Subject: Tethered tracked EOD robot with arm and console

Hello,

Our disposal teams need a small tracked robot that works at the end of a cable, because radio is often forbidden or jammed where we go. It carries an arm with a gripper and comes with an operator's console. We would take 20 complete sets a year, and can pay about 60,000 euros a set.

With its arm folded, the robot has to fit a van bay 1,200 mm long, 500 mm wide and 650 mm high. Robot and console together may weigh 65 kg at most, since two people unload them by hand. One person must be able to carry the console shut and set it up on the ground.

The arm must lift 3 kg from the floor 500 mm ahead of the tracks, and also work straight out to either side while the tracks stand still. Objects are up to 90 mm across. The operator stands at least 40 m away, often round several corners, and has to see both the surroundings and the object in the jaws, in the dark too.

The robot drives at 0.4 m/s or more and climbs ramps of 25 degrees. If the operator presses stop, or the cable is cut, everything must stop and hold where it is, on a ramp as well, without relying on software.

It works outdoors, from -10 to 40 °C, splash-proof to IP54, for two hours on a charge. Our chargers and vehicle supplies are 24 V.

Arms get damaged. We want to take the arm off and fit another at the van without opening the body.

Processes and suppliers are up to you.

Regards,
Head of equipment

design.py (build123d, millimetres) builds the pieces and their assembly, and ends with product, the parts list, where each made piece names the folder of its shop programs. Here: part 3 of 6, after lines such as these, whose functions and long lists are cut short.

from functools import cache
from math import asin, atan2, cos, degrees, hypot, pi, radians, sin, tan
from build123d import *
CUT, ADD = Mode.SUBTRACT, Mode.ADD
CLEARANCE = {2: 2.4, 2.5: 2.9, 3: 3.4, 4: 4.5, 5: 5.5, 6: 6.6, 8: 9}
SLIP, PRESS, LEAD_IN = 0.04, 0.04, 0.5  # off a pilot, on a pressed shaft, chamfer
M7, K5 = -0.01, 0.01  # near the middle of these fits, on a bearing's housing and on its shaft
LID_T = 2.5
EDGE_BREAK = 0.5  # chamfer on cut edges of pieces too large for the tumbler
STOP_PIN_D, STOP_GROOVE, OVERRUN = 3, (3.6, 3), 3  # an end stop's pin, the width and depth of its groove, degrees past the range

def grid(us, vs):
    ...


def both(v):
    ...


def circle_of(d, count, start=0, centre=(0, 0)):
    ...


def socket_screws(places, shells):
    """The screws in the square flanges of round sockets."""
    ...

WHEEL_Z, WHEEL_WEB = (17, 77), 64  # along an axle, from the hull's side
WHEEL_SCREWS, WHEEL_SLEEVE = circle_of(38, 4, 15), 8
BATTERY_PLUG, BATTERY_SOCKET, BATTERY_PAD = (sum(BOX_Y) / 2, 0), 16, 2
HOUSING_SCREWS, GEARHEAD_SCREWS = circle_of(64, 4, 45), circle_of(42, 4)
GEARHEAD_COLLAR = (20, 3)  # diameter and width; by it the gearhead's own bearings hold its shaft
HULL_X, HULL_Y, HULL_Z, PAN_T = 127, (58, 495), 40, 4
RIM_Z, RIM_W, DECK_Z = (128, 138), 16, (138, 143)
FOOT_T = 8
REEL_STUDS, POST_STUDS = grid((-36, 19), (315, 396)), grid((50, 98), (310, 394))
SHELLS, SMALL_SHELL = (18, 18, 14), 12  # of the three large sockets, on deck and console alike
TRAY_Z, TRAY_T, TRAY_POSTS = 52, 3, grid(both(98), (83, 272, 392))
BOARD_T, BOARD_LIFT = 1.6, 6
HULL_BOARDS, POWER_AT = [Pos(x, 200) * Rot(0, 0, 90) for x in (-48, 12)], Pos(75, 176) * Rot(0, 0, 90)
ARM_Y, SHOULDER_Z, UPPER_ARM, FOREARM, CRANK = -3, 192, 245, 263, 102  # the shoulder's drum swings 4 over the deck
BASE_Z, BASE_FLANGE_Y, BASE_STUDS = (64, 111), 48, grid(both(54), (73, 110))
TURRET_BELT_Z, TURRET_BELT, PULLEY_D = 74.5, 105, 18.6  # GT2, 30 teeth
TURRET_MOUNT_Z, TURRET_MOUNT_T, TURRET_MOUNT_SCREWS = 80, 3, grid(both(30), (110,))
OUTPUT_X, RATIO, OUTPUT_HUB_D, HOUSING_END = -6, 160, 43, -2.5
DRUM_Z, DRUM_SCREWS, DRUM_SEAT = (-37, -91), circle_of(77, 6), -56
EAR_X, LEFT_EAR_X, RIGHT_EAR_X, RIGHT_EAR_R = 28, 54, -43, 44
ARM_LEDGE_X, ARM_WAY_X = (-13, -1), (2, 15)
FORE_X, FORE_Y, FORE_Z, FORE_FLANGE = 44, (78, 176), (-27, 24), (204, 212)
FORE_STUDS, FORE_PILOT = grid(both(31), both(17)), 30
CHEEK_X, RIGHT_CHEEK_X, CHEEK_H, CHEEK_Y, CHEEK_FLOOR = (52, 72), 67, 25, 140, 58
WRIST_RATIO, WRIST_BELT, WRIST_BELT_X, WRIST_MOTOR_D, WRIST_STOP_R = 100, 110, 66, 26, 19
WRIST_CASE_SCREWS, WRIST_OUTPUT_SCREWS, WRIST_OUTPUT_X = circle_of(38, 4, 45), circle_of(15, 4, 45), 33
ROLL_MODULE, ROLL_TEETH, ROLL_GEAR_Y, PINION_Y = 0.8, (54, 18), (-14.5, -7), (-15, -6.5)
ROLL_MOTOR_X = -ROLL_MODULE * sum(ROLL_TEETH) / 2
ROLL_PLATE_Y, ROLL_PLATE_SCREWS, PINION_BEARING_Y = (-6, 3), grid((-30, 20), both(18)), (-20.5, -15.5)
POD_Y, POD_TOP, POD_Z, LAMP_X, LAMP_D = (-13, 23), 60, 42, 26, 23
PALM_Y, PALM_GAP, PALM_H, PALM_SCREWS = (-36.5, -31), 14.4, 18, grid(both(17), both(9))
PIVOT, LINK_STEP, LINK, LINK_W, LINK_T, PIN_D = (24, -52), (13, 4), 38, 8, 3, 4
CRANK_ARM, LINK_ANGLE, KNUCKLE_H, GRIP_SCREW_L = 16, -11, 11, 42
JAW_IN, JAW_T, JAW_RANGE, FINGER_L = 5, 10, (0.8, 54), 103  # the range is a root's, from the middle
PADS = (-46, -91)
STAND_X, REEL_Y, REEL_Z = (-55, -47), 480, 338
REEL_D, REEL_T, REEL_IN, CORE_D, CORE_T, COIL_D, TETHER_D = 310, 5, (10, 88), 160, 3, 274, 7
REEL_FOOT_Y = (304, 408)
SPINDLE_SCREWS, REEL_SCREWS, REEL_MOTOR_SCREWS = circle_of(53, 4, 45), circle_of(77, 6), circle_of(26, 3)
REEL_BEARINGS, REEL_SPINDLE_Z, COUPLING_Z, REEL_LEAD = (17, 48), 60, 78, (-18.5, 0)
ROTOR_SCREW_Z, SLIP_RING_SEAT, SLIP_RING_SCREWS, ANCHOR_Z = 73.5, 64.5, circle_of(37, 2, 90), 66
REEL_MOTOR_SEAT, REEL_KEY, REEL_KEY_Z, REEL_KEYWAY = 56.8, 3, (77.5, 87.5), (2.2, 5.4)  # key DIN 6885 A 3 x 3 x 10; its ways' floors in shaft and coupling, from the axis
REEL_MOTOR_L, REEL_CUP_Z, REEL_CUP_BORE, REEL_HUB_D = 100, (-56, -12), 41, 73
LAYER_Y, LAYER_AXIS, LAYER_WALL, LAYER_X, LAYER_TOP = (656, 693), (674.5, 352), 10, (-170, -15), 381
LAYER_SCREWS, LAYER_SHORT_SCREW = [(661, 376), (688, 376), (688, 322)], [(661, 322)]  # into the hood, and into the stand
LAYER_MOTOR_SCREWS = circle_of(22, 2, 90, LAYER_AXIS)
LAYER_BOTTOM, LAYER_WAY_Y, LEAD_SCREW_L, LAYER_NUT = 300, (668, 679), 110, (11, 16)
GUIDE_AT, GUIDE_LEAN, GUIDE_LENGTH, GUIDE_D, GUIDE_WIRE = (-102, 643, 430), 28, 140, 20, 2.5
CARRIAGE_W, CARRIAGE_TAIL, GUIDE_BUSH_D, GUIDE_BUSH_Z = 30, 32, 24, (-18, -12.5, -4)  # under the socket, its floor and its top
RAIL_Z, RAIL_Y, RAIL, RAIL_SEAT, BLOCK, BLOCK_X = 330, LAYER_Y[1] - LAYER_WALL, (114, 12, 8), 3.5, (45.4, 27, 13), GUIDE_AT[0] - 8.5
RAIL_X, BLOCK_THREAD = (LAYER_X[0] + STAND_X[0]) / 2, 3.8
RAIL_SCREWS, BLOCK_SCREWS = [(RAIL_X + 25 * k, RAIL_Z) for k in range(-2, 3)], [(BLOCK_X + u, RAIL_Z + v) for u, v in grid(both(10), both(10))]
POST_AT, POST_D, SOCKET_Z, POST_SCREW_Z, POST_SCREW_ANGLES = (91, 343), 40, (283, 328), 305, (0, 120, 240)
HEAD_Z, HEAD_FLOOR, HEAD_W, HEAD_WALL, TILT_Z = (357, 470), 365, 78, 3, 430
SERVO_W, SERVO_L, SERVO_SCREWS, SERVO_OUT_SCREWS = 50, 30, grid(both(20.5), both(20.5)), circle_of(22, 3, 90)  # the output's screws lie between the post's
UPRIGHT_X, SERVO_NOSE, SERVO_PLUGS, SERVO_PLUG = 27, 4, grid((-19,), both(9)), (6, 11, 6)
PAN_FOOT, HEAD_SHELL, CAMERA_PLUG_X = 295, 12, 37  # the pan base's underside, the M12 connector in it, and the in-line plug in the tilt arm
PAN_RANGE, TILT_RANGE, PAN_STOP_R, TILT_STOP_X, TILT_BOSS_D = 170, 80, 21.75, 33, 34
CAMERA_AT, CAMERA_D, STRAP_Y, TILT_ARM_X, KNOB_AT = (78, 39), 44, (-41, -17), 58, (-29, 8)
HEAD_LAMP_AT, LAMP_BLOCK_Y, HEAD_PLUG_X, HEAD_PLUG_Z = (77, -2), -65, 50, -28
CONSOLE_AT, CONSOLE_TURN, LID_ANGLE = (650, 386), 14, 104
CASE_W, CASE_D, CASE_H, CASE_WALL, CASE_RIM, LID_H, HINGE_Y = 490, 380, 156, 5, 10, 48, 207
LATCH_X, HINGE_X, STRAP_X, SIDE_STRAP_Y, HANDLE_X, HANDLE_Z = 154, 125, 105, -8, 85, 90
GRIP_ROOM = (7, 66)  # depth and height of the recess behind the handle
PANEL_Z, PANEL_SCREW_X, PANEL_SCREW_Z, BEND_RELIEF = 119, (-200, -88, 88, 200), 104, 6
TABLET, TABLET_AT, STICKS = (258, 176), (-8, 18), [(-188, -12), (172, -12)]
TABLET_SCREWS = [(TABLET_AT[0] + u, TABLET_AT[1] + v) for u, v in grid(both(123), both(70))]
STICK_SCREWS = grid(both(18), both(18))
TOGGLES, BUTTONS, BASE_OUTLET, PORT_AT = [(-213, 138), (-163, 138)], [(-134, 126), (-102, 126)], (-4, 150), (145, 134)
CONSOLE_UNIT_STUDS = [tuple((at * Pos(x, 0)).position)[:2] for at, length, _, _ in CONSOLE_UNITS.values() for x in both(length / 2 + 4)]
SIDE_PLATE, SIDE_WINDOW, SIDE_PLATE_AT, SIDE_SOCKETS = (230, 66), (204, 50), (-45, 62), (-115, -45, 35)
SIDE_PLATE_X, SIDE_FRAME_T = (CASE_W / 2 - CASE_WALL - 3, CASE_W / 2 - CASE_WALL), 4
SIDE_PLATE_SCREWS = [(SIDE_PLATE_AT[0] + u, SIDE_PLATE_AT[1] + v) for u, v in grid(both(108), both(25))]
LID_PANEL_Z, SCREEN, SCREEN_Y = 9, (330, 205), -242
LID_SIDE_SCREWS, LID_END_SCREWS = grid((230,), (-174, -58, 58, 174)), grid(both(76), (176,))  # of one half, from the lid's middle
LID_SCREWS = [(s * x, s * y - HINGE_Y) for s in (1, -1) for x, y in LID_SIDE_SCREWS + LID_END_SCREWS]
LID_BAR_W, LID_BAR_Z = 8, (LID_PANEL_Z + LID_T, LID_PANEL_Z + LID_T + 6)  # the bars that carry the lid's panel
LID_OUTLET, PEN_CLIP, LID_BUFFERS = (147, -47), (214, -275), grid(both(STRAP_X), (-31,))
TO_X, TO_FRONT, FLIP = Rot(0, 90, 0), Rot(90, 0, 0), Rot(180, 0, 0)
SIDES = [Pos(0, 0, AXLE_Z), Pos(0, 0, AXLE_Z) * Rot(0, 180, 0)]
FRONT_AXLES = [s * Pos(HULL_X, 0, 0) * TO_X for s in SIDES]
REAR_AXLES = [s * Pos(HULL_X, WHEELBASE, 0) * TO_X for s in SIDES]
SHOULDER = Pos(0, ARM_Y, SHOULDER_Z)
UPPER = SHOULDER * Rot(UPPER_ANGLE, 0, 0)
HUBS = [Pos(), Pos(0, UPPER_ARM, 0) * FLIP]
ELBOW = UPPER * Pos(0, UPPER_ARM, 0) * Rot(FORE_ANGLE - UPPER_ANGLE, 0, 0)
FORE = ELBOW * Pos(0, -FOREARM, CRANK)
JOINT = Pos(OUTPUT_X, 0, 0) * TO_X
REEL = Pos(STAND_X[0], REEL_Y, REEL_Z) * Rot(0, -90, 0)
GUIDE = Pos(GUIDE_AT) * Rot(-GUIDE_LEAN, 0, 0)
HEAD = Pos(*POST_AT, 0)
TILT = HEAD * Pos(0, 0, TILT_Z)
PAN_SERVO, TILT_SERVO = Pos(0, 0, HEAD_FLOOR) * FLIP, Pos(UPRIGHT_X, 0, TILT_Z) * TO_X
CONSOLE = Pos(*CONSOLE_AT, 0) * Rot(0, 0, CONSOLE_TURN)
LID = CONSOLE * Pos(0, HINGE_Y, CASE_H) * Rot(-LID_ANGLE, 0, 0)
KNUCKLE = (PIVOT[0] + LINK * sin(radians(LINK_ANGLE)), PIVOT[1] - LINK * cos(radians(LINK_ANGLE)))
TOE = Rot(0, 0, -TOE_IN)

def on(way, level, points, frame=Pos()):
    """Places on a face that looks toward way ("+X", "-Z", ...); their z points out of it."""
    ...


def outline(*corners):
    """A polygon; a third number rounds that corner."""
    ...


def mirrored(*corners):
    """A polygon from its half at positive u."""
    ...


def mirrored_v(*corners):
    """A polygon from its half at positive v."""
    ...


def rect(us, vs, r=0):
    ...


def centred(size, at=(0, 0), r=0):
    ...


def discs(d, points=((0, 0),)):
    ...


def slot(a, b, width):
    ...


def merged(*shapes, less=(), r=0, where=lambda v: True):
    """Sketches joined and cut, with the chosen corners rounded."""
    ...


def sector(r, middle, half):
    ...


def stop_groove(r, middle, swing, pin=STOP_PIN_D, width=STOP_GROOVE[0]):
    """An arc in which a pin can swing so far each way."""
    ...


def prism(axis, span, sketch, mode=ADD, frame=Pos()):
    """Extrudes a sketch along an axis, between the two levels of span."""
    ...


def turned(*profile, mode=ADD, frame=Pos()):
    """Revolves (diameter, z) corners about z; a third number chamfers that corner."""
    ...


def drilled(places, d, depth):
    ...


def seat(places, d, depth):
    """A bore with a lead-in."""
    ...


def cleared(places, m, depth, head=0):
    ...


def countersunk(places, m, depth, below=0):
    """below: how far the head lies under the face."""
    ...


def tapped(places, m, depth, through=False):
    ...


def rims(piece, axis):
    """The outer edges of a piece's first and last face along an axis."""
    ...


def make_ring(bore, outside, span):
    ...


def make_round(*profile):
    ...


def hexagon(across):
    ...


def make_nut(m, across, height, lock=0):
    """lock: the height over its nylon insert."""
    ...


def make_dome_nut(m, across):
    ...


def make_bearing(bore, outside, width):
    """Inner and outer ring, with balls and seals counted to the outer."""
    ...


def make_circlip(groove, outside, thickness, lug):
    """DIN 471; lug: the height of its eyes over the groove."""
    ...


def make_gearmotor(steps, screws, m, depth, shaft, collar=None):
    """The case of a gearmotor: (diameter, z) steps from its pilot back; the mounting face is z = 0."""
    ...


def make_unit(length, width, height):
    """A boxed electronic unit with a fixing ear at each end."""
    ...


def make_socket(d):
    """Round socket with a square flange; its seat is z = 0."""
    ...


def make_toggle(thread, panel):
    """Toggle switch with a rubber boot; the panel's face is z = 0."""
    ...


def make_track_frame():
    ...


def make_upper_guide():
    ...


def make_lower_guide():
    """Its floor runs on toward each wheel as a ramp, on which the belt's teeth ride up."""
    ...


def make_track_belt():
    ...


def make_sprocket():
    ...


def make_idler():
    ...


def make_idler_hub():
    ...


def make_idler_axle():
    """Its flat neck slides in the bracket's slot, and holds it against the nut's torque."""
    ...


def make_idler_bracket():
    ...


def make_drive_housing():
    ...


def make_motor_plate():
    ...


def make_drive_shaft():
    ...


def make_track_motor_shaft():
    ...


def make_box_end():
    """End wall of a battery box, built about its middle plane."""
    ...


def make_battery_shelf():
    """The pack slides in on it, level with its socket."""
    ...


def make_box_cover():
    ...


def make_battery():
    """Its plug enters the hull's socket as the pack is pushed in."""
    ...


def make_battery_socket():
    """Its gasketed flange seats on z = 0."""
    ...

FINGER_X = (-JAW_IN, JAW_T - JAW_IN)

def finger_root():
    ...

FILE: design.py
def make_blade_finger():
    with BuildPart() as finger:
        prism("X", FINGER_X, mirrored_v((-6.5, KNUCKLE_H), (-27, KNUCKLE_H, 6), (-34, 14, 6), (-72, 15), (-FINGER_L, 10, 1)))
        finger_root()
        prism("Z", both(20), outline((FINGER_X[0], -56.5), (0, sum(PADS) / 2, 8), (FINGER_X[0], -80.5)), CUT)
        for y in PADS:
            prism("X", (FINGER_X[0], FINGER_X[0] + 1.5), centred((18.2, 14.2), (y, 0), 3.1), CUT)
    return finger.part


def make_finger_pad():
    with BuildPart() as pad:
        prism("Z", (0, 2), centred((14, 18), r=3))
    return pad.part


# ---- Reel and cable layer
def make_foot(us, vs, studs, holes=()):
    with BuildPart() as foot:
        prism("Z", (DECK_Z[1], DECK_Z[1] + FOOT_T), merged(rect(us, vs, 4), less=[discs(CLEARANCE[6], studs), *holes]))
    return foot.part


def make_reel_foot():
    return make_foot((STAND_X[0], 31), REEL_FOOT_Y, REEL_STUDS)


def make_reel_stand():
    front, back = REEL_FOOT_Y
    low, rear = DECK_Z[1] + FOOT_T, LAYER_Y[1]
    with BuildPart() as stand:
        prism("X", STAND_X, outline((front, low), (back, low), (back, 190, 6), (534, 316, 20), (LAYER_Y[0], 316, 3), (LAYER_Y[0], LAYER_BOTTOM, 2), (rear - 6, LAYER_BOTTOM, 2),
                                    (rear - 6, 314, 4.5), (rear, 316), (rear, LAYER_TOP, 2), (LAYER_Y[0], LAYER_TOP),
                                    (LAYER_Y[0] - 25, 362, 20), (530, 362, 30), (473, 378, 36), (front, 202)))
        chamfer(rims(stand, Axis.X), EDGE_BREAK)
        face = on("-Z", STAND_X[0] - STAND_X[1], SPINDLE_SCREWS, REEL)
        cleared(face, 4, STAND_X[1] - STAND_X[0])
        drilled(on("+X", STAND_X[1], [(REEL_Y, REEL_Z)]), REEL_CUP_BORE, STAND_X[1] - STAND_X[0])
        drilled(on("+X", STAND_X[1], [LAYER_AXIS]), 13, STAND_X[1] - STAND_X[0])
        cleared(on("+X", STAND_X[1], LAYER_SCREWS), 4, STAND_X[1] - STAND_X[0])
        tapped(on("+X", STAND_X[1], LAYER_SHORT_SCREW), 4, STAND_X[1] - STAND_X[0], through=True)
        countersunk(on("-X", STAND_X[0], LAYER_MOTOR_SCREWS), 3, STAND_X[1] - STAND_X[0])
    return stand.part


def make_reel_spindle():
    near, far = REEL_BEARINGS
    end, land = REEL_SPINDLE_Z, 50 + K5
    with BuildPart() as spindle:
        turned((43, 0, LEAD_IN), (62, 0, LEAD_IN), (62, near - 1, LEAD_IN), (54, near - 1), (54, near), (land, near), (land, far + 7), (47, far + 7), (47, far + 9), (land, far + 9), (land, end, LEAD_IN),
               (16, end), (16, end - 6), (43, end - 6))
        tapped(on("-Z", 0, SPINDLE_SCREWS), 4, 10)
        cleared(on("+Z", end, REEL_MOTOR_SCREWS), 3, 6, head=end - REEL_MOTOR_SEAT)
        tapped(on("+Z", end, SLIP_RING_SCREWS), 3, 6, through=True)
        drilled(on("+Z", end, [REEL_LEAD]), 4.5, 6)
    return spindle.part


def make_reel_cup():
    """It covers the end of the reel motor, which stands out through the stand."""
    (end, flange), face = REEL_CUP_Z, STAND_X[0] - STAND_X[1]
    with BuildPart() as cup:
        turned((REEL_CUP_BORE, face, LEAD_IN), (62, face, LEAD_IN), (62, flange, LEAD_IN), (REEL_CUP_BORE + 4, flange), (REEL_CUP_BORE + 4, end, 1), (13, end, 0.3), (13, end + 2), (REEL_CUP_BORE, end + 2))
        cleared(on("+Z", face, SPINDLE_SCREWS), 4, face - flange)
    return cup.part


def make_grommet(wall):
    return make_round((TETHER_D, -wall), (13, -wall), (13, 0), (17, 0), (17, 3, 1), (TETHER_D, 3))


def make_cord_grip():
    """Its seat is z = 0."""
    with BuildPart() as grip:
        turned((TETHER_D, -6), (12, -6), (12, 0), (14, 0), (14, 19, 2), (TETHER_D, 19))
        for span in ((0, 3), (8, 14)):
            prism("Z", span, merged(hexagon(15), less=[discs(TETHER_D)]))
    return grip.part


def make_slip_ring():
    with BuildPart() as ring:
        prism("Z", (REEL_SPINDLE_Z, REEL_SPINDLE_Z + 10), merged(discs(46), less=[discs(18)]))
        cleared(on("+Z", REEL_SPINDLE_Z + 10, SLIP_RING_SCREWS), 3, 10, head=REEL_SPINDLE_Z + 10 - SLIP_RING_SEAT)
    return ring.part


def make_reel_hub():
    low, high = REEL_IN
    (near, far), bore = REEL_BEARINGS, 65 + M7
    with BuildPart() as hub:
        turned((bore, low, LEAD_IN), (88, low, LEAD_IN), (88, low + 13), (REEL_HUB_D, low + 13), (REEL_HUB_D, high - 13), (88, high - 13), (88, high, LEAD_IN), (65.6, high, LEAD_IN),
               (65.6, far + 9), (bore, far + 8), (bore, far), (61, far), (61, near + 7), (bore, near + 7))
        tapped(on("-Z", low, REEL_SCREWS) + on("+Z", high, REEL_SCREWS), 4, 9)
        tapped(on("+Y", 44, [(0, ANCHOR_Z)]), 12, 14, through=True)  # M12 x 1.5, for the tether's cord grip
    return hub.part


def make_reel_core():
    with BuildPart() as core:
        prism("Z", REEL_IN, merged(discs(CORE_D), less=[discs(CORE_D - 2 * CORE_T)]))
        drilled(on("+Y", CORE_D / 2, [(0, ANCHOR_Z)]), 13, 6)
    return core.part


def make_reel_flange(shape, screws):
    with BuildPart() as flange:
        prism("Z", (0, REEL_T), shape)
        chamfer(rims(flange, Axis.Z), EDGE_BREAK)
        countersunk(on("+Z", REEL_T, screws), 4, REEL_T)
    return flange.part


def make_inner_flange():
    return make_reel_flange(merged(discs(REEL_D), less=[discs(66)]), REEL_SCREWS)


def make_outer_flange():
    return make_reel_flange(discs(REEL_D), REEL_SCREWS + REEL_MOTOR_SCREWS)


def make_tether_coil():
    low, high = REEL_IN[0] + 0.5, REEL_IN[1] - 0.5
    turns, r = round((high - low) / TETHER_D), COIL_D / 2 - TETHER_D / 2
    with BuildPart() as coil:
        with BuildSketch(Plane.XZ):
            add(rect((CORE_D / 2, r - 1), (low, high)))
            add([discs(TETHER_D - 0.1, [(r - k % 3 * 0.8, low + (k + 0.5) * TETHER_D)]) for k in range(turns)])  # uneven turns
        revolve(axis=Axis.Z)
    return coil.part


def make_reel_coupling():
    with BuildPart() as coupling:
        turned((8, COUPLING_Z), (40, COUPLING_Z, 1), (40, REEL_IN[1]), (8, REEL_IN[1]))
        drilled(on("+Z", REEL_IN[1], REEL_MOTOR_SCREWS), 4, 9)
        prism("Z", (COUPLING_Z, REEL_IN[1]), rect((0, REEL_KEYWAY[1]), both(REEL_KEY / 2)), CUT)
    return coupling.part


def reel_key_outline(run_out=0):
    low, high = REEL_KEY_Z
    return slot((0, low + REEL_KEY / 2), (0, high - REEL_KEY / 2 + run_out), REEL_KEY)


def make_reel_motor_shaft():
    """A keyway for the coupling, and opposite it a flat for the slip ring's set screw."""
    with BuildPart() as shaft:
        prism("Z", (REEL_SPINDLE_Z - 12, REEL_KEY_Z[1]), discs(8 - SLIP / 4))
        prism("X", REEL_KEYWAY, reel_key_outline(REEL_KEY), CUT)
        prism("Z", (ROTOR_SCREW_Z - 3, ROTOR_SCREW_Z + 3), rect((-5, -3.5), both(4)), CUT)
    return shaft.part


def make_reel_key():
    with BuildPart() as key:
        prism("X", (REEL_KEYWAY[0], REEL_KEYWAY[0] + REEL_KEY), reel_key_outline())
    return key.part


LAYER_MOTOR_Z, LAYER_MOTOR_W = (335, 369), 28


def make_layer_case():
    face, y = STAND_X[1], LAYER_AXIS[0]
    with BuildPart() as case:
        prism("X", (face, LAYER_X[1]), outline((LAYER_Y[0], LAYER_BOTTOM, 2), (LAYER_Y[1] - 6, LAYER_BOTTOM, 2), (LAYER_Y[1] - 6, 314, 4.5), (LAYER_Y[1], 316), (LAYER_Y[1], LAYER_TOP, 2), (LAYER_Y[0], LAYER_TOP, 2)))
        prism("X", (face, face + LAYER_MOTOR_W + 0.5), rect((LAYER_Y[0] - 10, y + 15.5), (LAYER_MOTOR_Z[0] - 0.5, LAYER_MOTOR_Z[1] + 0.5), 4.5), CUT)
        cleared(on("+X", LAYER_X[1], LAYER_SCREWS + LAYER_SHORT_SCREW), 4, LAYER_X[1] - face, head=8.5)
        seat(on("-Y", LAYER_Y[0], [LAYER_PLUG]), 14, 8)
        drilled(on("-Y", LAYER_Y[0], [LAYER_PLUG]), 9, LAYER_WAY_Y[0] + 4 - LAYER_Y[0])  # the leads' way from the plug up to the motor
        prism("X", (face, LAYER_PLUG[0] + 5), rect(LAYER_WAY_Y, (LAYER_PLUG[1] - 6, LAYER_AXIS[1]), 4.5), CUT)
    return case.part


LAYER_PLUG = (-30, 310)


def make_layer_plug():
    """With its flanged socket, whose seat is z = 0."""
    with BuildPart() as plug:
        turned((0, -8), (14 - SLIP, -8), (14 - SLIP, 6), (18, 6), (18, 20, 1), (14, 20), (14, 30), (10, 34), (10, 42), (0, 42))
        prism("Z", (0, 1.5), centred((20, 20), r=2))
        prism("Z", (1.5, 2.7), discs(3.4, socket_screws([(0, 0)], [14])))
    return plug.part


def make_layer_motor():
    face, (y, z) = STAND_X[1], LAYER_AXIS
    with BuildPart() as motor:
        prism("X", (face, face + LAYER_MOTOR_W), rect((y - 66, y + 15), LAYER_MOTOR_Z, 4.5))
        prism("Y", (y - 92, y - 66), discs(LAYER_MOTOR_W - 2, [(face + LAYER_MOTOR_W / 2, z)]))
        prism("X", (face + LAYER_MOTOR_W, face + LAYER_MOTOR_W + 2), discs(5, grid((y - 22,), (z - 2, z + 13))))  # the gear cover's screws
        lever = Pos(face + LAYER_MOTOR_W, y - 30, z + 10)  # frees the worm
        prism("X", (0, 14), discs(8), frame=lever)
        prism("Y", (0, 55), discs(3.5, [(12, 0)]), frame=lever * Rot(25, 0, 0))
        with Locations(lever * Rot(25, 0, 0) * Pos(12, 58, 0)):
            Sphere(7.5)
        drilled(on("-X", face, [LAYER_AXIS]), 8.1, 8)
        drilled(on("-X", face, LAYER_MOTOR_SCREWS), 3, 6)
    return motor.part


def make_layer_hood():
    """It roofs the lead screw and carries the ball rail. Below and toward the reel it is open, so that water and mud fall out."""
    with BuildPart() as hood:
        prism("X", (LAYER_X[0] - 4, STAND_X[0]), rect(LAYER_Y, (316, LAYER_TOP), 2))
        prism("Y", (LAYER_Y[0], RAIL_Y), rect((LAYER_X[0], LAYER_X[1]), (LAYER_BOTTOM, LAYER_TOP - LAYER_WALL), 4.5), CUT)
        tapped(on("-Y", RAIL_Y, RAIL_SCREWS), 3, 7.3)
        tapped(on("+X", STAND_X[0], LAYER_SCREWS), 4, 10)
    return hood.part


def rail_section(gap=0):
    _, width, height = RAIL
    return merged(rect((RAIL_Y - height - gap, RAIL_Y), (RAIL_Z - width / 2 - gap, RAIL_Z + width / 2 + gap)), less=[discs(2.4 - 2 * gap, [(RAIL_Y - 5.5, RAIL_Z + v) for v in both(width / 2)])])


def make_layer_rail():
    length, _, height = RAIL
    with BuildPart() as rail:
        prism("X", (RAIL_X - length / 2, RAIL_X + length / 2), rail_section())
        cleared(on("-Y", RAIL_Y - height, RAIL_SCREWS), 3, height, head=height - RAIL_SEAT)
    return rail.part

def make_layer_block():
    face = RAIL_Y - BLOCK[2]
    with BuildPart() as block:
        prism("Y", (face, RAIL_Y - 3), centred(BLOCK, (BLOCK_X, RAIL_Z), 0.5))
        prism("X", (BLOCK_X - BLOCK[0], BLOCK_X + BLOCK[0]), rail_section(SLIP / 2), CUT)
        drilled(on("-Y", face, BLOCK_SCREWS), 3, BLOCK_THREAD)
    return block.part


def make_carriage():
    """Its plate is screwed to the rail's block; its arm passes the hood's edge up to the guide's socket."""
    x, half, (y, z), (under, floor, top) = GUIDE_AT[0], CARRIAGE_W / 2, LAYER_AXIS, GUIDE_BUSH_Z
    face, low, step, roof = RAIL_Y - BLOCK[2], RAIL_Z - BLOCK[1] / 2, RAIL_Z + BLOCK[1] / 2 + 0.5, LAYER_TOP - LAYER_WALL - 5

    def socket(u, v):
        return tuple((GUIDE * Pos(0, u, v)).position)[1:]

    front, back = socket(10, under), socket(half, top)
    with BuildPart() as carriage:
        prism("X", (x - half, x + half), outline(socket(-half, top), socket(-half, under), (*front, 4.5), (front[0], z + 6, 4.5), (CARRIAGE_SEAT, step + 4, 4.5), (CARRIAGE_SEAT, low), (face, low), (face, step),
                                                 (RAIL_Y - 1, step), (RAIL_Y - 1, z + 6), (y, roof), (back[0], roof, 4.5), back))
        prism("X", (x - CARRIAGE_TAIL, x), rect((CARRIAGE_SEAT, face), (low, step)))
        seat(on("+Z", top, [(0, 0)], GUIDE), GUIDE_BUSH_D, top - floor)
        drilled(on("+Z", floor, [(0, 0)], GUIDE), 14, floor - under)
        seat(on("-X", x - half, [LAYER_AXIS]), LAYER_NUT[0], CARRIAGE_W)
        cleared(on("+Y", face, BLOCK_SCREWS), 3, face - CARRIAGE_SEAT)
    return carriage.part


CARRIAGE_SEAT = RAIL_Y - BLOCK[2] - 7


def make_layer_nut():
    """It is bonded with the lead screw run in, and so sets in line with it."""
    d, length = LAYER_NUT[0] - 0.15, LAYER_NUT[1]
    return make_round((8, -length), (d, -length, 0.3), (d, 0), (15, 0), (15, 3, LEAD_IN), (8, 3))


def make_guide_bush():
    """It holds the spring, and is the tether's lower eye."""
    (under, floor, top), d, bore = GUIDE_BUSH_Z, GUIDE_BUSH_D + 2 * PRESS, GUIDE_D - 2 * PRESS
    return make_round((10, under - 1, 1), (13.8, under - 1), (13.8, floor + 0.2), (d, floor + 0.2, LEAD_IN), (d, top), (CARRIAGE_W - 1, top), (CARRIAGE_W - 1, 0, LEAD_IN), (bore, 0, LEAD_IN), (bore, -10), (10, -10, 1))


def make_guide_spring():
    r = (GUIDE_D - GUIDE_WIRE) / 2
    with BuildPart() as spring:
        with BuildSketch(Plane.XZ):
            add(outline((r - GUIDE_WIRE / 2, -10), (GUIDE_D / 2, -10), (GUIDE_D / 2, 0), (r + 0.6, 0), (r + 0.6, GUIDE_LENGTH), (r - GUIDE_WIRE / 2, GUIDE_LENGTH)))
            add(discs(GUIDE_WIRE - 0.02, [(r, (k + 0.5) * GUIDE_WIRE) for k in range(round(GUIDE_LENGTH / GUIDE_WIRE))]))
        revolve(axis=Axis.Z)
    return spring.part


def make_guide_tip():
    return make_round((10, -10, 1), (15.1, -10, LEAD_IN), (15.1, 0), (21, 0), (21, 4, 1.5), (10, 4, 2))


def make_plug(d):
    """Round plug with its coupling nut; the mouth is z = 0."""
    return make_round((d, 0), (d + 6, 0, 0.8), (d + 6, 13, 0.8), (d + 2, 13), (d + 2, 22), (d - 2, 26), (d - 2, 34), (0, 34), (0, 8), (d, 8))


# ---- Camera post and head
def make_post_foot():
    return make_foot((40, 122), (299, 405), POST_STUDS, [discs(24, [POST_AT])])


def make_post():
    return make_ring(POST_D - 6, POST_D, (DECK_Z[1] + FOOT_T, SOCKET_Z[0] + 8))


POST_SCREWS = [Rot(0, 0, a) * Pos(0, -23.5, POST_SCREW_Z) * TO_FRONT for a in POST_SCREW_ANGLES]


def make_post_socket():
    low, high = SOCKET_Z
    with BuildPart() as socket:
        turned((POST_D + 0.1, low, LEAD_IN), (49, low, 2.5), (49, high, LEAD_IN), (34, high, LEAD_IN), (34, low + 8), (POST_D + 0.1, low + 8))
        cleared([p * Pos(0, 0, 1) for p in POST_SCREWS], 5, 9, head=1)
    return socket.part


PAN_SEAT = HEAD_FLOOR - SERVO_NOSE - 20


def make_pan_base():
    ring, top = SOCKET_Z[1], HEAD_FLOOR - SERVO_NOSE
    with BuildPart() as base:
        turned((HEAD_SHELL, PAN_FOOT, LEAD_IN), (34 - SLIP, PAN_FOOT, 1), (34 - SLIP, ring), (58, ring, LEAD_IN), (58, ring + 16, LEAD_IN), (32, ring + 16), (32, top, LEAD_IN), (HEAD_SHELL, top, LEAD_IN))
        cleared(on("-Z", PAN_FOOT, SERVO_OUT_SCREWS), 3, top - PAN_FOOT, head=PAN_SEAT - PAN_FOOT)
        tapped([p * Pos(0, 0, -6.5) for p in POST_SCREWS], 5, 12, through=True)
        drilled(on("+Z", ring + 16, [(0, -PAN_STOP_R)]), STOP_PIN_D, 6.5)
    return base.part


def make_head_socket():
    """Its collar seats on z = 0, and leaves the screws beside it free."""
    d = HEAD_SHELL
    return make_round((0, -7), (d - SLIP, -7, LEAD_IN), (d - SLIP, 0), (15, 0), (15, 2.5), (d, 2.5), (d, 12, LEAD_IN), (0, 12))


def make_servo_case():
    """Hollow-shaft actuator; its mounting face is z = 0. Supply and bus go in and out by two keyed plugs on its back."""
    with BuildPart() as case:
        prism("Z", (-SERVO_L, 0), merged(centred((SERVO_W, SERVO_W), r=3), less=[discs(9)]))
        prism("Z", (-SERVO_L - SERVO_PLUG[2], -SERVO_L), merged(*[centred(SERVO_PLUG, at, 0.5) for at in SERVO_PLUGS]))
        drilled(on("+Z", 0, [(0, 0)]), 32.1, 10)
        drilled(on("+Z", 0, SERVO_SCREWS), 3, 8)
    return case.part


def make_servo_output():
    with BuildPart() as output:
        prism("Z", (-9.9, SERVO_NOSE), merged(discs(32), less=[discs(9)]))
        drilled(on("+Z", SERVO_NOSE, SERVO_OUT_SCREWS), 3, 8)
    return output.part


HEAD_INNER, PAN_STOP, TILT_STOP_R = HEAD_W / 2 - HEAD_WALL, PAN_RANGE + 2, 15
HEAD_SCREWS = [Rot(0, 0, a) * p for a in (0, 90, 180, 270) for p in on("-Y", -HEAD_W / 2, grid(both(27), (HEAD_Z[0] + 4.5,)))]


def make_head_frame():
    floor = HEAD_Z[0]
    with BuildPart() as frame:
        prism("Z", (floor, HEAD_FLOOR), centred((2 * HEAD_INNER - 0.4, 2 * HEAD_INNER - 0.4), r=2))
        prism("Z", (floor - 12, floor), discs(71))
        prism("X", (UPRIGHT_X, HEAD_INNER - 0.2), rect(both(26), (HEAD_FLOOR - 3, TILT_Z + 26), 2))
        for servo, thick in ((PAN_SERVO, HEAD_FLOOR - floor + 12), (TILT_SERVO, HEAD_INNER - 0.2 - UPRIGHT_X)):
            drilled(on("+Z", thick, [(0, 0)], servo), 35, thick)
            cleared(on("+Z", thick, SERVO_SCREWS, servo), 3, thick, head=thick - 5)
        prism("Z", (floor - 12, floor - 12 + STOP_GROOVE[1]), stop_groove(PAN_STOP_R, -90, PAN_STOP), CUT)
        drilled(on("+Z", TILT_Z + 26, [(TILT_STOP_X, 0)]), STOP_PIN_D, 10)
        tapped([p * Pos(0, 0, -HEAD_WALL - 0.2) for p in HEAD_SCREWS], 2.5, 5.8)
    return frame.part


def make_head_cover():
    low, high = HEAD_Z

    def hoop(inset):
        return mirrored((HEAD_W / 2 - inset, low), (HEAD_W / 2 - inset, high - inset, 8 - inset))

    with BuildPart() as cover:
        prism("X", both(HEAD_W / 2), hoop(0))
        fillet([edge for side in cover.faces().filter_by(Axis.X) for edge in side.edges().sort_by(Axis.Z)[1:]], 1.2)
        prism("X", both(HEAD_INNER), hoop(HEAD_WALL), CUT)
        prism("X", (-HEAD_INNER - 0.6, -HEAD_INNER), merged(hoop(-1), less=[hoop(0.5)]), CUT)  # the seam round the right wall
        drilled(on("+X", HEAD_W / 2, [(0, TILT_Z)]), 35, HEAD_WALL)
        countersunk(HEAD_SCREWS, 2.5, HEAD_WALL)
    return cover.part


TILT_SEAT = UPRIGHT_X + SERVO_NOSE + 20


def make_tilt_arm():
    face, plate = UPRIGHT_X + SERVO_NOSE, HEAD_W / 2 + 3
    with BuildPart() as arm:
        prism("X", (face, plate), discs(TILT_BOSS_D))
        rebate = merged(sector(TILT_BOSS_D, 90, TILT_RANGE + OVERRUN + degrees(asin(STOP_PIN_D / 2 / (TILT_STOP_R + 0.3)))), less=[discs(2 * TILT_STOP_R - 3)], r=1.6, where=lambda v: hypot(v.X, v.Y) < TILT_STOP_R)
        prism("X", (face, TILT_STOP_X + 2), rebate, CUT)  # for the stop pin
        prism("X", (plate, TILT_ARM_X), merged(discs(34), outline((0, 17), (LAMP_BLOCK_Y, 17), (LAMP_BLOCK_Y, -17), (0, -17))))
        prism("Y", (LAMP_BLOCK_Y, STRAP_Y[0] - 0.1), outline((plate, 17), (plate, -17), (87, -17), (94, -10), (94, 17, 3)))
        drilled(on("-X", face, [(0, 0)]), 9, HEAD_PLUG_X + 5 - face)
        drilled(on("-Z", -17, [(HEAD_PLUG_X, 0)]), 8, 17)
        cleared(on("+X", TILT_ARM_X, SERVO_OUT_SCREWS), 3, TILT_ARM_X - face, head=TILT_ARM_X - TILT_SEAT)
        tapped(on("+X", TILT_ARM_X, [KNOB_AT]), 6, TILT_ARM_X - plate, through=True)
        seat(on("-Y", LAMP_BLOCK_Y, [HEAD_LAMP_AT]), LAMP_D, 14)
        drilled(on("-Y", LAMP_BLOCK_Y, [(HEAD_LAMP_AT[0], HEAD_LAMP_AT[1] - 5)]), 7, STRAP_Y[0] - LAMP_BLOCK_Y)
    return arm.part


def make_head_plug():
    """Elbow plug under the tilt arm."""
    with BuildPart() as plug:
        turned((0, 2), (8 - SLIP, 2), (8 - SLIP, -17), (14, -17), (14, HEAD_PLUG_Z - 6, 2), (0, HEAD_PLUG_Z - 6), frame=Pos(HEAD_PLUG_X, 0, 0))
        prism("Y", (0, 22), discs(11, [(HEAD_PLUG_X, HEAD_PLUG_Z)]))
    return plug.part


def make_camera_clamp():
    x, z = CAMERA_AT
    with BuildPart() as clamp:
        prism("Y", STRAP_Y, merged(merged(discs(CAMERA_D + 9, [CAMERA_AT]), rect((TILT_ARM_X, 2 * x - TILT_ARM_X), (-2, z - 10)), r=3.5, where=lambda v: 10 < v.Y < z),
                                   less=[discs(CAMERA_D, [CAMERA_AT]), rect((x - 2.75, x + 2.75), (-5, z))]))
        cleared(on("+X", 2 * x - TILT_ARM_X, [KNOB_AT]), 6, 2 * (x - TILT_ARM_X))
    return clamp.part


def make_camera():
    """Its z points forward from the tilt axis."""
    d = CAMERA_D
    with BuildPart() as camera:
        turned((0, -86), (10, -86), (10, -76), (20, -74), (20, -66), (d - 6, -64), (d, -58), (d, -49), (d - 1, -48.5), (d, -48), (d, 66), (d - 1, 66.5), (d, 67), (d, 72), (32, 86), (0, 86))
        prism("Z", (-38, 12), merged(discs(d + 1), less=[sector(d, 180, 148)]))  # the type plate, with its two screws
        prism("X", (0, d / 2 + 1.4), discs(3.5, grid((0,), (-35, 9))))
    return camera.part


def make_knob():
    with BuildPart() as knob:
        turned((0, -52), (6, -52, 0.6), (6, 0), (14, 0), (14, 2), (26, 2, 1), (26, 11, 1), (18, 11), (17, 8), (0, 8))
        prism("Z", (2, 11), discs(1.6, circle_of(26.6, 24)), CUT)
    return knob.part


# ---- Console
def case_shell(low, high, closed):
    """Wall of the case or its lid, shut at the end named by closed (0 or -1)."""
    prism("Z", (low, high), centred((CASE_W, CASE_D), r=22))
    fillet(faces().sort_by(Axis.Z)[closed].edges(), 14)


def case_ribs(span):
    for x in (-LATCH_X, LATCH_X):
        for side in (-1, 1):
            prism("Y", both(CASE_D / 2 + 8), rect((x + side * 20, x + side * 26), span, 2.5))


def case_room(inset=0):
    return centred((CASE_W - 2 * CASE_WALL - 2 * inset, CASE_D - 2 * CASE_WALL - 2 * inset), r=17 - inset)


def case_flange():
    """The rim, with a bumper at each corner."""
    bumpers = merged(centred((CASE_W + 2 * CASE_RIM + 4, CASE_D + 2 * CASE_RIM + 4), r=32), less=[centred((CASE_W - 60, 2 * CASE_D)), centred((2 * CASE_W, CASE_D - 60))])
    return merged(centred((CASE_W + 2 * CASE_RIM, CASE_D + 2 * CASE_RIM), r=30), bumpers)


def knuckles(parity):
    """Every other knuckle of the two hinges, as spans in x."""
    return [(x + 12 * k - 5.8, x + 12 * k + 5.8) for x in both(HINGE_X) for k in range(-3, 4) if k % 2 == parity]


def make_case():
    front, rim = -CASE_D / 2, CASE_H - 8
    with BuildPart() as case:
        case_shell(0, CASE_H, 0)
        prism("Z", (rim, CASE_H), case_flange())
        prism("Z", (CASE_H, CASE_H + 2.8), merged(centred((CASE_W + 2, CASE_D + 2), r=23), less=[centred((CASE_W - 5, CASE_D - 5), r=19.5)]))
        case_ribs((2, rim + 3))
        for x in grid(both(LATCH_X), both(30)):
            prism("Z", (rim, CASE_H - 3), merged(centred((20, 14), (sum(x), front - CASE_RIM - 3), 5), less=[discs(6, [(sum(x), front - CASE_RIM - 5)])]))
        prism("Y", (front - 1.5, front), rect(both(56), (rim - 20, rim)))
        for x in grid(both(HANDLE_X), (-16, 0, 16)):
            prism("X", (sum(x) - 4.8, sum(x) + 4.8), slot((front + 4, HANDLE_Z), (front - 12, HANDLE_Z), 16))
        for span in knuckles(1):
            prism("X", span, merged(discs(11, [(HINGE_Y, CASE_H)]), rect((-front, HINGE_Y), (rim, CASE_H - 2.5))))
        prism("Z", (CASE_WALL, CASE_H + 3), case_room(), CUT)
        prism("Y", (front + CASE_WALL, front + CASE_WALL + GRIP_ROOM[0]), rect(both(LATCH_X - 21), (CASE_WALL, GRIP_ROOM[1] + CASE_WALL)))
        prism("Y", (front, front + GRIP_ROOM[0]), rect(both(LATCH_X - 26), (-5, GRIP_ROOM[1]), 3), CUT)
        countersunk(PANEL_SCREWS, 4, CASE_WALL)
        drilled(on("-Y", front, [(0, HANDLE_Z - 12)]), 12, CASE_WALL)
        prism("X", (CASE_W / 2 - CASE_WALL, CASE_W / 2), centred(SIDE_WINDOW, SIDE_PLATE_AT, 5), CUT)
        drilled(on("+X", CASE_W / 2, SIDE_PLATE_SCREWS), 3.4, CASE_WALL)
    return case.part


PANEL_SCREWS = [Rot(0, 0, a) * p for a in (0, 180) for p in on("-Y", -CASE_D / 2, grid(PANEL_SCREW_X, (PANEL_SCREW_Z,)))]
LID_CENTRE = Pos(0, -HINGE_Y, 0)


def make_case_lid():
    """About the middle of its rim."""
    front, gap = -CASE_D / 2, HINGE_Y - CASE_D / 2 - CASE_RIM
    stop = outline((-gap, -7), (-gap, -3), (0, 0), (0, -5)).moved(Pos(HINGE_Y, 0) * Rot(0, 0, LID_ANGLE))  # meets the case's rim when open
    with BuildPart() as lid:
        case_shell(0.2, LID_H, -1)
        prism("Z", (0.2, 8), case_flange())
        case_ribs((3, LID_H - 2))
        for x in both(LATCH_X):
            for side in (-1, 1):
                prism("Z", (0.2, 8), merged(outline((x + side * 19, front - 4), (x + side * 19, front - 28, 4), (x + side * 42, front - 17, 5), (x + side * 42, front - 4)), less=[discs(6, [(x + side * 32, front - 15)])]))
        for span in knuckles(0):
            prism("X", span, merged(discs(11, [(HINGE_Y, 0)]), rect((-front, HINGE_Y), (2.5, 5.5)), stop))
        prism("Z", (0, LID_H - CASE_WALL), case_room(), CUT)
        fillet(lid.faces().filter_by(Axis.Z).sort_by_distance((0, 0, LID_H / 2))[0].edges(), 9)
        prism("Z", (0, 5), seal_outline(), CUT)
        countersunk([half * p for half in LID_HALVES for p in SIDE_BAR_SCREWS + END_BAR_SCREWS], 3, CASE_WALL)
    return lid.part


LID_HALVES = [Rot(0, 0, a) for a in (0, 180)]
SIDE_BAR_SCREWS, END_BAR_SCREWS = on("+X", CASE_W / 2, grid((-116, 0, 116), (sum(LID_BAR_Z) / 2,))), on("+Y", CASE_D / 2, grid(both(50), (sum(LID_BAR_Z) / 2,)))


def make_lid_bar(shape, panel_screws, wall_screws):
    """It is screwed through the lid's wall, as the base panel is through the case's, and has a lug for each screw of the panel."""
    with BuildPart() as bar:
        prism("Z", LID_BAR_Z, merged(shape, discs(10, panel_screws)))
        tapped(on("+Z", LID_BAR_Z[1], panel_screws), 3, LID_BAR_Z[1] - LID_BAR_Z[0], through=True)
        tapped([p * Pos(0, 0, -CASE_WALL) for p in wall_screws], 3, LID_BAR_W, through=True)
    return bar.part


def make_side_bar():
    wall, (x, y) = CASE_W / 2 - CASE_WALL, LID_SIDE_SCREWS[-1]
    return make_lid_bar(merged(rect((wall - LID_BAR_W, wall), both(y - 10)), *[slot((x, s * y), (wall - 5.5, s * (y - 12)), 10) for s in (-1, 1)]), LID_SIDE_SCREWS, SIDE_BAR_SCREWS)


def make_end_bar():
    wall = CASE_D / 2 - CASE_WALL
    return make_lid_bar(rect(both(LID_END_SCREWS[-1][0] + 8), (wall - LID_BAR_W, wall), 1), LID_END_SCREWS, END_BAR_SCREWS)


def seal_outline():
    return merged(centred((CASE_W + 4, CASE_D + 4), r=24), less=[centred((CASE_W - 7, CASE_D - 7), r=18.5)])


def make_lid_seal():
    with BuildPart() as seal:
        prism("Z", (2.8, 5), seal_outline())
    return seal.part


def make_latch():
    """About its pin, swung out."""
    with BuildPart() as latch:
        prism("X", both(19), outline((8, 4), (-40, 4, 4), (-46, -12), (-42, -13), (-37, -1), (-20, -1), (-17, -7), (-12, -4), (8, -4)))
    return latch.part


def make_handle():
    """One hinge of the handle, about its pin, hanging down."""
    with BuildPart() as hinge:
        for x in (-24, -8, 8, 24):
            prism("X", (x - 3.2, x + 3.2), slot((0, 0), (0, -24), 15))
        prism("X", both(27), rect(both(5), (-31.5, -18)))
    return hinge.part


def make_handle_grip():
    with BuildPart() as grip:
        prism("Y", both(10), mirrored((30, -37, 60), (56, -31.5), (116, -31.5, 5), (116, -52, 9), (45, -62, 200)))
        prism("Y", (-10, -5), mirrored((32, -45, 60), (58, -40, 60), (108, -39, 2), (108, -46, 2), (45, -54, 200)), CUT)
    return grip.part


def make_base_panel():
    half, top = CASE_D / 2 - CASE_WALL, PANEL_Z
    wide = CASE_W / 2 - CASE_WALL - 21
    with BuildPart() as panel:
        prism("X", both(wide), mirrored((half, top, 2 * LID_T), (half, top - 26), (half - LID_T, top - 26), (half - LID_T, top - LID_T, LID_T)))
        prism("Z", (top - LID_T, top), merged(case_room(1), less=[rect(both(wide + 2), (s * (half - BEND_RELIEF), s * half)) for s in (-1, 1)]))
        prism("Z", (top - LID_T, top), merged(centred((234, 152), TABLET_AT, 3), discs(34, STICKS), discs(12.2, BUTTONS + [BASE_OUTLET]), centred((44, 28), PORT_AT, 3)), CUT)
        tapped(on("+Z", top, TOGGLES), 6, LID_T, through=True)
        cleared(on("+Z", top, TABLET_SCREWS), 3, LID_T)
        cleared(on("+Z", top, [(x + u, y + v) for x, y in STICKS for u, v in STICK_SCREWS]), 2.5, LID_T)
        drilled(on("+Z", top, CONSOLE_UNIT_STUDS), 3, LID_T)  # for self-clinching studs M3
        drilled([p * Pos(0, 0, -CASE_WALL) for p in PANEL_SCREWS], 5.4, LID_T)  # for self-clinching nuts M4
    return panel.part


def make_panel_bead():
    """Sealant between the panel and the case's walls."""
    with BuildPart() as bead:
        prism("Z", (PANEL_Z - LID_T, PANEL_Z), merged(case_room(), less=[case_room(BEND_RELIEF + 1)]))
        add(make_base_panel(), mode=CUT)
    return bead.part


def make_guarded_toggle():
    with BuildPart() as toggle:
        add(make_toggle(6, LID_T))
        prism("X", both(5), outline((7, 0.5), (22, 0.5), (22, 2), (15, 9), (12, 9), (7, 3)))
    return toggle.part


def make_lid_panel():
    """Seen from the operator: it is turned over into the lid."""
    def seen(points):
        return [(x, -y) for x, y in points]

    with BuildPart() as panel:
        prism("Z", (0, LID_T), merged(centred((CASE_W - 2 * CASE_WALL - 1, CASE_D - 2 * CASE_WALL - 1), (0, HINGE_Y), 16.5), less=[centred([s + 1 for s in SCREEN], (0, -SCREEN_Y), 2)]))
        chamfer(panel.faces().sort_by(Axis.Z)[-1].edges(), EDGE_BREAK)
        prism("Z", (0, LID_T), merged(discs(12.2, seen([LID_OUTLET])), discs(6.2, seen([PEN_CLIP]))), CUT)
        countersunk(on("+Z", LID_T, seen(LID_SCREWS)), 3, LID_T)
    return panel.part


def make_display():
    with BuildPart() as display:
        prism("Z", (0, 14), centred((SCREEN[0] + 24, SCREEN[1] + 22)))
        prism("Z", (-LID_T + 0.5, 0), centred(SCREEN, r=1.5))
    return display.part


def make_tablet():
    with BuildPart() as tablet:
        prism("Z", (0, 9), centred(TABLET, r=6))
        chamfer(tablet.faces().sort_by(Axis.Z)[-1].edges(), 2)
        prism("Z", (-38, 0), centred((232, 150), r=3))
        prism("Z", (5, 9), centred((218, 138)), CUT)
        drilled(on("-Z", 0, [(x - TABLET_AT[0], y - TABLET_AT[1]) for x, y in TABLET_SCREWS]), 3, 7)
    return tablet.part


def make_plate(size, thickness, r=0):
    with BuildPart() as plate:
        prism("Z", (0, thickness), centred(size, r=r))
    return plate.part


def make_stick_base():
    with BuildPart() as base:
        prism("Z", (0, 4), centred((50, 50), r=5))
        prism("Z", (-30, 0), discs(33))
        with Locations((0, 0, -2)):
            Sphere(11.05, mode=CUT)
        drilled(on("-Z", 0, STICK_SCREWS), 2.5, 3.5)
    return base.part


def make_stick():
    """About its pivot."""
    with BuildPart() as stick:
        with BuildSketch(Plane.XZ):
            with BuildLine():
                Polyline((14, 42), (12, 44.5), (9, 44.5), (8.5, 45.5), (0, 45.5), (0, 5), (5, 5), (6, 13), (13.5, 13))
                ThreePointArc((13.5, 13), (16, 28), (14, 42))
            make_face()
        revolve(axis=Axis.Z)
        Sphere(11)
    return stick.part


def make_push_button():
    return make_round((0, -18), (12, -18), (12, -LID_T - 4), (13, -LID_T), (12, -LID_T), (12, 0), (19, 0), (19, 3), (15, 7), (8, 9), (0, 9))


def make_fitting(size, height, stem):
    """A moulded fitting that snaps into a round hole of a panel."""
    with BuildPart() as fitting:
        prism("Z", (0, height), centred(size, r=2))
        chamfer(fitting.faces().sort_by(Axis.Z)[-1].edges(), 1)
        turned((0, 0), (stem, 0), (stem, -LID_T), (stem + 1, -LID_T), (stem - 1, -LID_T - 3), (0, -LID_T - 3))
    return fitting.part


def make_pen_clip():
    with BuildPart() as clip:
        add(make_fitting((22, 30), 12, 6))
        prism("Z", (4, 12), rect(both(4), (-15, 2)), CUT)
        prism("Y", (-30, -6), discs(7, [(0, 6)]))
    return clip.part


def make_service_port():
    with BuildPart() as port:
        prism("Z", (0, 3), centred((72, 48), r=6))
        prism("Z", (1.5, 3), centred((62, 38), r=4), CUT)
        prism("Z", (-24, 0), centred((43.8, 27.8), r=3))
        prism("Y", both(6), mirrored((22.5, -LID_T), (21.5, -LID_T - 5)))
    return port.part


def make_panel_strap():
    with BuildPart() as strap:
        prism("X", both(11), outline((-14, 0), (-0.2, 0), (-0.2, 35), (-1.7, 35), (-1.7, 1.5), (-14, 1.5)))
    return strap.part


def make_side_plate():
    """It lies behind the window, so that the sockets stand sunk in the wall."""
    face = SIDE_PLATE_X[1]
    with BuildPart() as plate:
        prism("X", SIDE_PLATE_X, centred(SIDE_PLATE, SIDE_PLATE_AT, 5))
        cleared(on("+X", face, SIDE_PLATE_SCREWS), 3, 3)
        for at, d in zip(grid(SIDE_SOCKETS, SIDE_PLATE_AT[1:]), SHELLS):
            drilled(on("+X", face, [at]), d + 0.3, 3)
        tapped(on("+X", face, SIDE_SOCKET_SCREWS), 2.5, 3, through=True)
    return plate.part


def make_side_frame():
    with BuildPart() as frame:
        prism("X", (CASE_W / 2, CASE_W / 2 + SIDE_FRAME_T), merged(centred(SIDE_PLATE, SIDE_PLATE_AT, 5), less=[centred(SIDE_WINDOW, SIDE_PLATE_AT, 5)]))
        tapped(on("-X", CASE_W / 2, SIDE_PLATE_SCREWS), 3, SIDE_FRAME_T, through=True)
    return frame.part


SIDE_SOCKET_SCREWS = socket_screws(grid(SIDE_SOCKETS, SIDE_PLATE_AT[1:]), SHELLS)


# ---- Assembly
if __name__ == "__main__":
    def each(frames, places):
        return [frame * place for frame in frames for place in places]

    def up(z):
        return [Pos(0, 0, z)]

    def units(table, frame, turn=Pos()):
        return {name: frame * at * turn * make_unit(*size) for name, (at, *size) in table.items()}

    deck, tray_top = DECK_Z[1], TRAY_Z + TRAY_T
    drums = [SHOULDER * JOINT, ELBOW * JOINT]
    outputs = [UPPER * hub * JOINT for hub in HUBS]
    forks = [SHOULDER, ELBOW * FLIP]
    left_sides, hub_sides = [f * TO_X for f in forks], [UPPER * hub * TO_X for hub in HUBS]
    caps = each(drums, [Pos(0, 0, LEFT_EAR_X - OUTPUT_X), Pos(0, 0, DRUM_Z[1]) * FLIP])
    side_boxes = [UPPER, UPPER * Rot(0, 180, 0)]
    arm_boards = [UPPER * Plane((x + side * BOARD_LIFT, UPPER_ARM / 2, 0), x_dir=(0, 1, 0), z_dir=(side, 0, 0)).location for x, side in zip(reversed(ARM_LEDGE_X), (1, -1))]
    hull_boards = [b * Pos(0, 0, tray_top + BOARD_LIFT) for b in HULL_BOARDS]
    hands = [FORE, FORE * Rot(0, 180, 0)]
    cheek_faces = [hand * Plane.YZ.offset(x).location for hand, x in zip(hands, (CHEEK_X[1], RIGHT_CHEEK_X))]
    roll, wrist_side = FORE * TO_FRONT, FORE * Pos(WRIST_OUTPUT_X, 0, 0) * TO_X
    turret_motor = Pos(0, ARM_Y + TURRET_BELT, TURRET_MOUNT_Z + TURRET_MOUNT_T) * FLIP
    wrist_motor = FORE * Pos(CHEEK_FLOOR, WRIST_BELT, 0) * TO_X
    roll_motor, grip_motor = roll * Pos(ROLL_MOTOR_X, 0, -ROLL_PLATE_Y[1]), roll * Pos(0, 0, -PALM_Y[1])
    meshed = roll * Pos(ROLL_MOTOR_X, 0, 0) * Rot(0, 0, 180 / ROLL_TEETH[1])
    fingers = [hand * Pos(KNUCKLE) * TOE for hand in hands]
    reel_motor = REEL * Pos(0, 0, REEL_SPINDLE_Z - 6)
    layer_motor = Pos(STAND_X[1], *LAYER_AXIS) * Rot(0, -90, 0)
    servos = [HEAD * PAN_SERVO, HEAD * TILT_SERVO]
    servo_outputs = [servos[0] * Rot(0, 0, 180), servos[1] * Rot(0, 0, 90)]
    link_z = [s * (KNUCKLE_H + 0.2 + LINK_T / 2) for s in (-1, 1)]
    camera = TILT * Pos(CAMERA_AT[0], 0, CAMERA_AT[1]) * TO_FRONT
    panel, lid_face = CONSOLE * Pos(0, 0, PANEL_Z), LID * Pos(0, 0, LID_PANEL_Z)
    handle = CONSOLE * Pos(0, -CASE_D / 2 - 12, HANDLE_Z)
    base_studs = on("-Y", BASE_FLANGE_Y, BASE_STUDS) + on("-Y", FORE_FLANGE[0], FORE_STUDS, FORE)
    wheel_faces = each(FRONT_AXLES + REAR_AXLES, on("+Z", WHEEL_Z[1] - 3, WHEEL_SCREWS))
    battery_faces = each(SIDES, on("+X", HULL_X, [BATTERY_PLUG]))
    foot_studs = on("+Z", deck + FOOT_T, REEL_STUDS + POST_STUDS)
    side_face = on("+X", SIDE_PLATE_X[1], grid(SIDE_SOCKETS, SIDE_PLATE_AT[1:]), CONSOLE)
    lid_halves, pan_foot = each([LID * LID_CENTRE], LID_HALVES), HEAD * Pos(0, 0, PAN_FOOT) * FLIP

    track_frame, upper_guide, lower_guide, belt = make_track_frame(), make_upper_guide(), make_lower_guide(), make_track_belt()
    sprocket, idler, idler_hub, idler_axle, idler_bracket = make_sprocket(), make_idler(), make_idler_hub(), make_idler_axle(), make_idler_bracket()
    drive_housing, motor_plate, drive_shaft, track_motor_shaft = make_drive_housing(), make_motor_plate(), make_drive_shaft(), make_track_motor_shaft()
    track_motor = make_gearmotor([(28 - SLIP, 3), (28 - SLIP, 0), (52, 0), (52, -52), (60, -52), (60, -86), (44, -86), (44, -100)], GEARHEAD_SCREWS, 4, 9, 12, GEARHEAD_COLLAR)
    box_end, shelf, box_cover, battery = make_box_end(), make_battery_shelf(), make_box_cover(), make_battery()
    drive_bearing, idler_bearing, rotor_bearing = make_bearing(20, 42, 12), make_bearing(15, 28, 7), make_bearing(15, 24, 5)
    wide_bearing, wrist_bearing, spindle_bearing, roll_bearing = make_bearing(50, 65, 7), make_bearing(20, 32, 7), make_bearing(25, 37, 7), make_bearing(30, 42, 7)
    shaft_seal, drive_clip, idler_clip = make_round((25, 0), (42, 0), (42, 7), (25, 7)), make_circlip(19, 23.4, 1.2, 4), make_circlip(14.3, 18, 1, 3.6)

    axle_washer, axle_nut = make_ring(13, 32, (0, 3)), make_nut(12, 18, 10.8, 14.4)
    wheel_sleeve, washer_5 = make_ring(5.3, WHEEL_SLEEVE, (WHEEL_WEB - WHEEL_Z[1] + 3, 0)), make_ring(5.3, 10, (0, 1))
    battery_socket, socket_nut, battery_pad = make_battery_socket(), make_nut(BATTERY_SOCKET, 24, 8), make_plate((70, 140), 1.5 * BATTERY_PAD, 4)
    standoff, stud, spacer = make_ring(4, 7.1, (0, 12)), make_ring(0, 6, (0, 20)), make_ring(3.2, 6, (0, BOARD_LIFT))
    washer_6, washer_8, dome_6, dome_8 = make_ring(6.4, 12, (0, 1.6)), make_ring(8.4, 16, (0, 1.6)), make_dome_nut(6, 10), make_dome_nut(8, 13)
    base_stud, elbow_stud = make_ring(0, 8, (-32, 0)), make_ring(0, 8, (-30, 0))
    socket, data_socket, small_socket, plug = make_socket(SHELLS[0]), make_socket(SHELLS[2]), make_socket(SMALL_SHELL), make_plug(SHELLS[1])
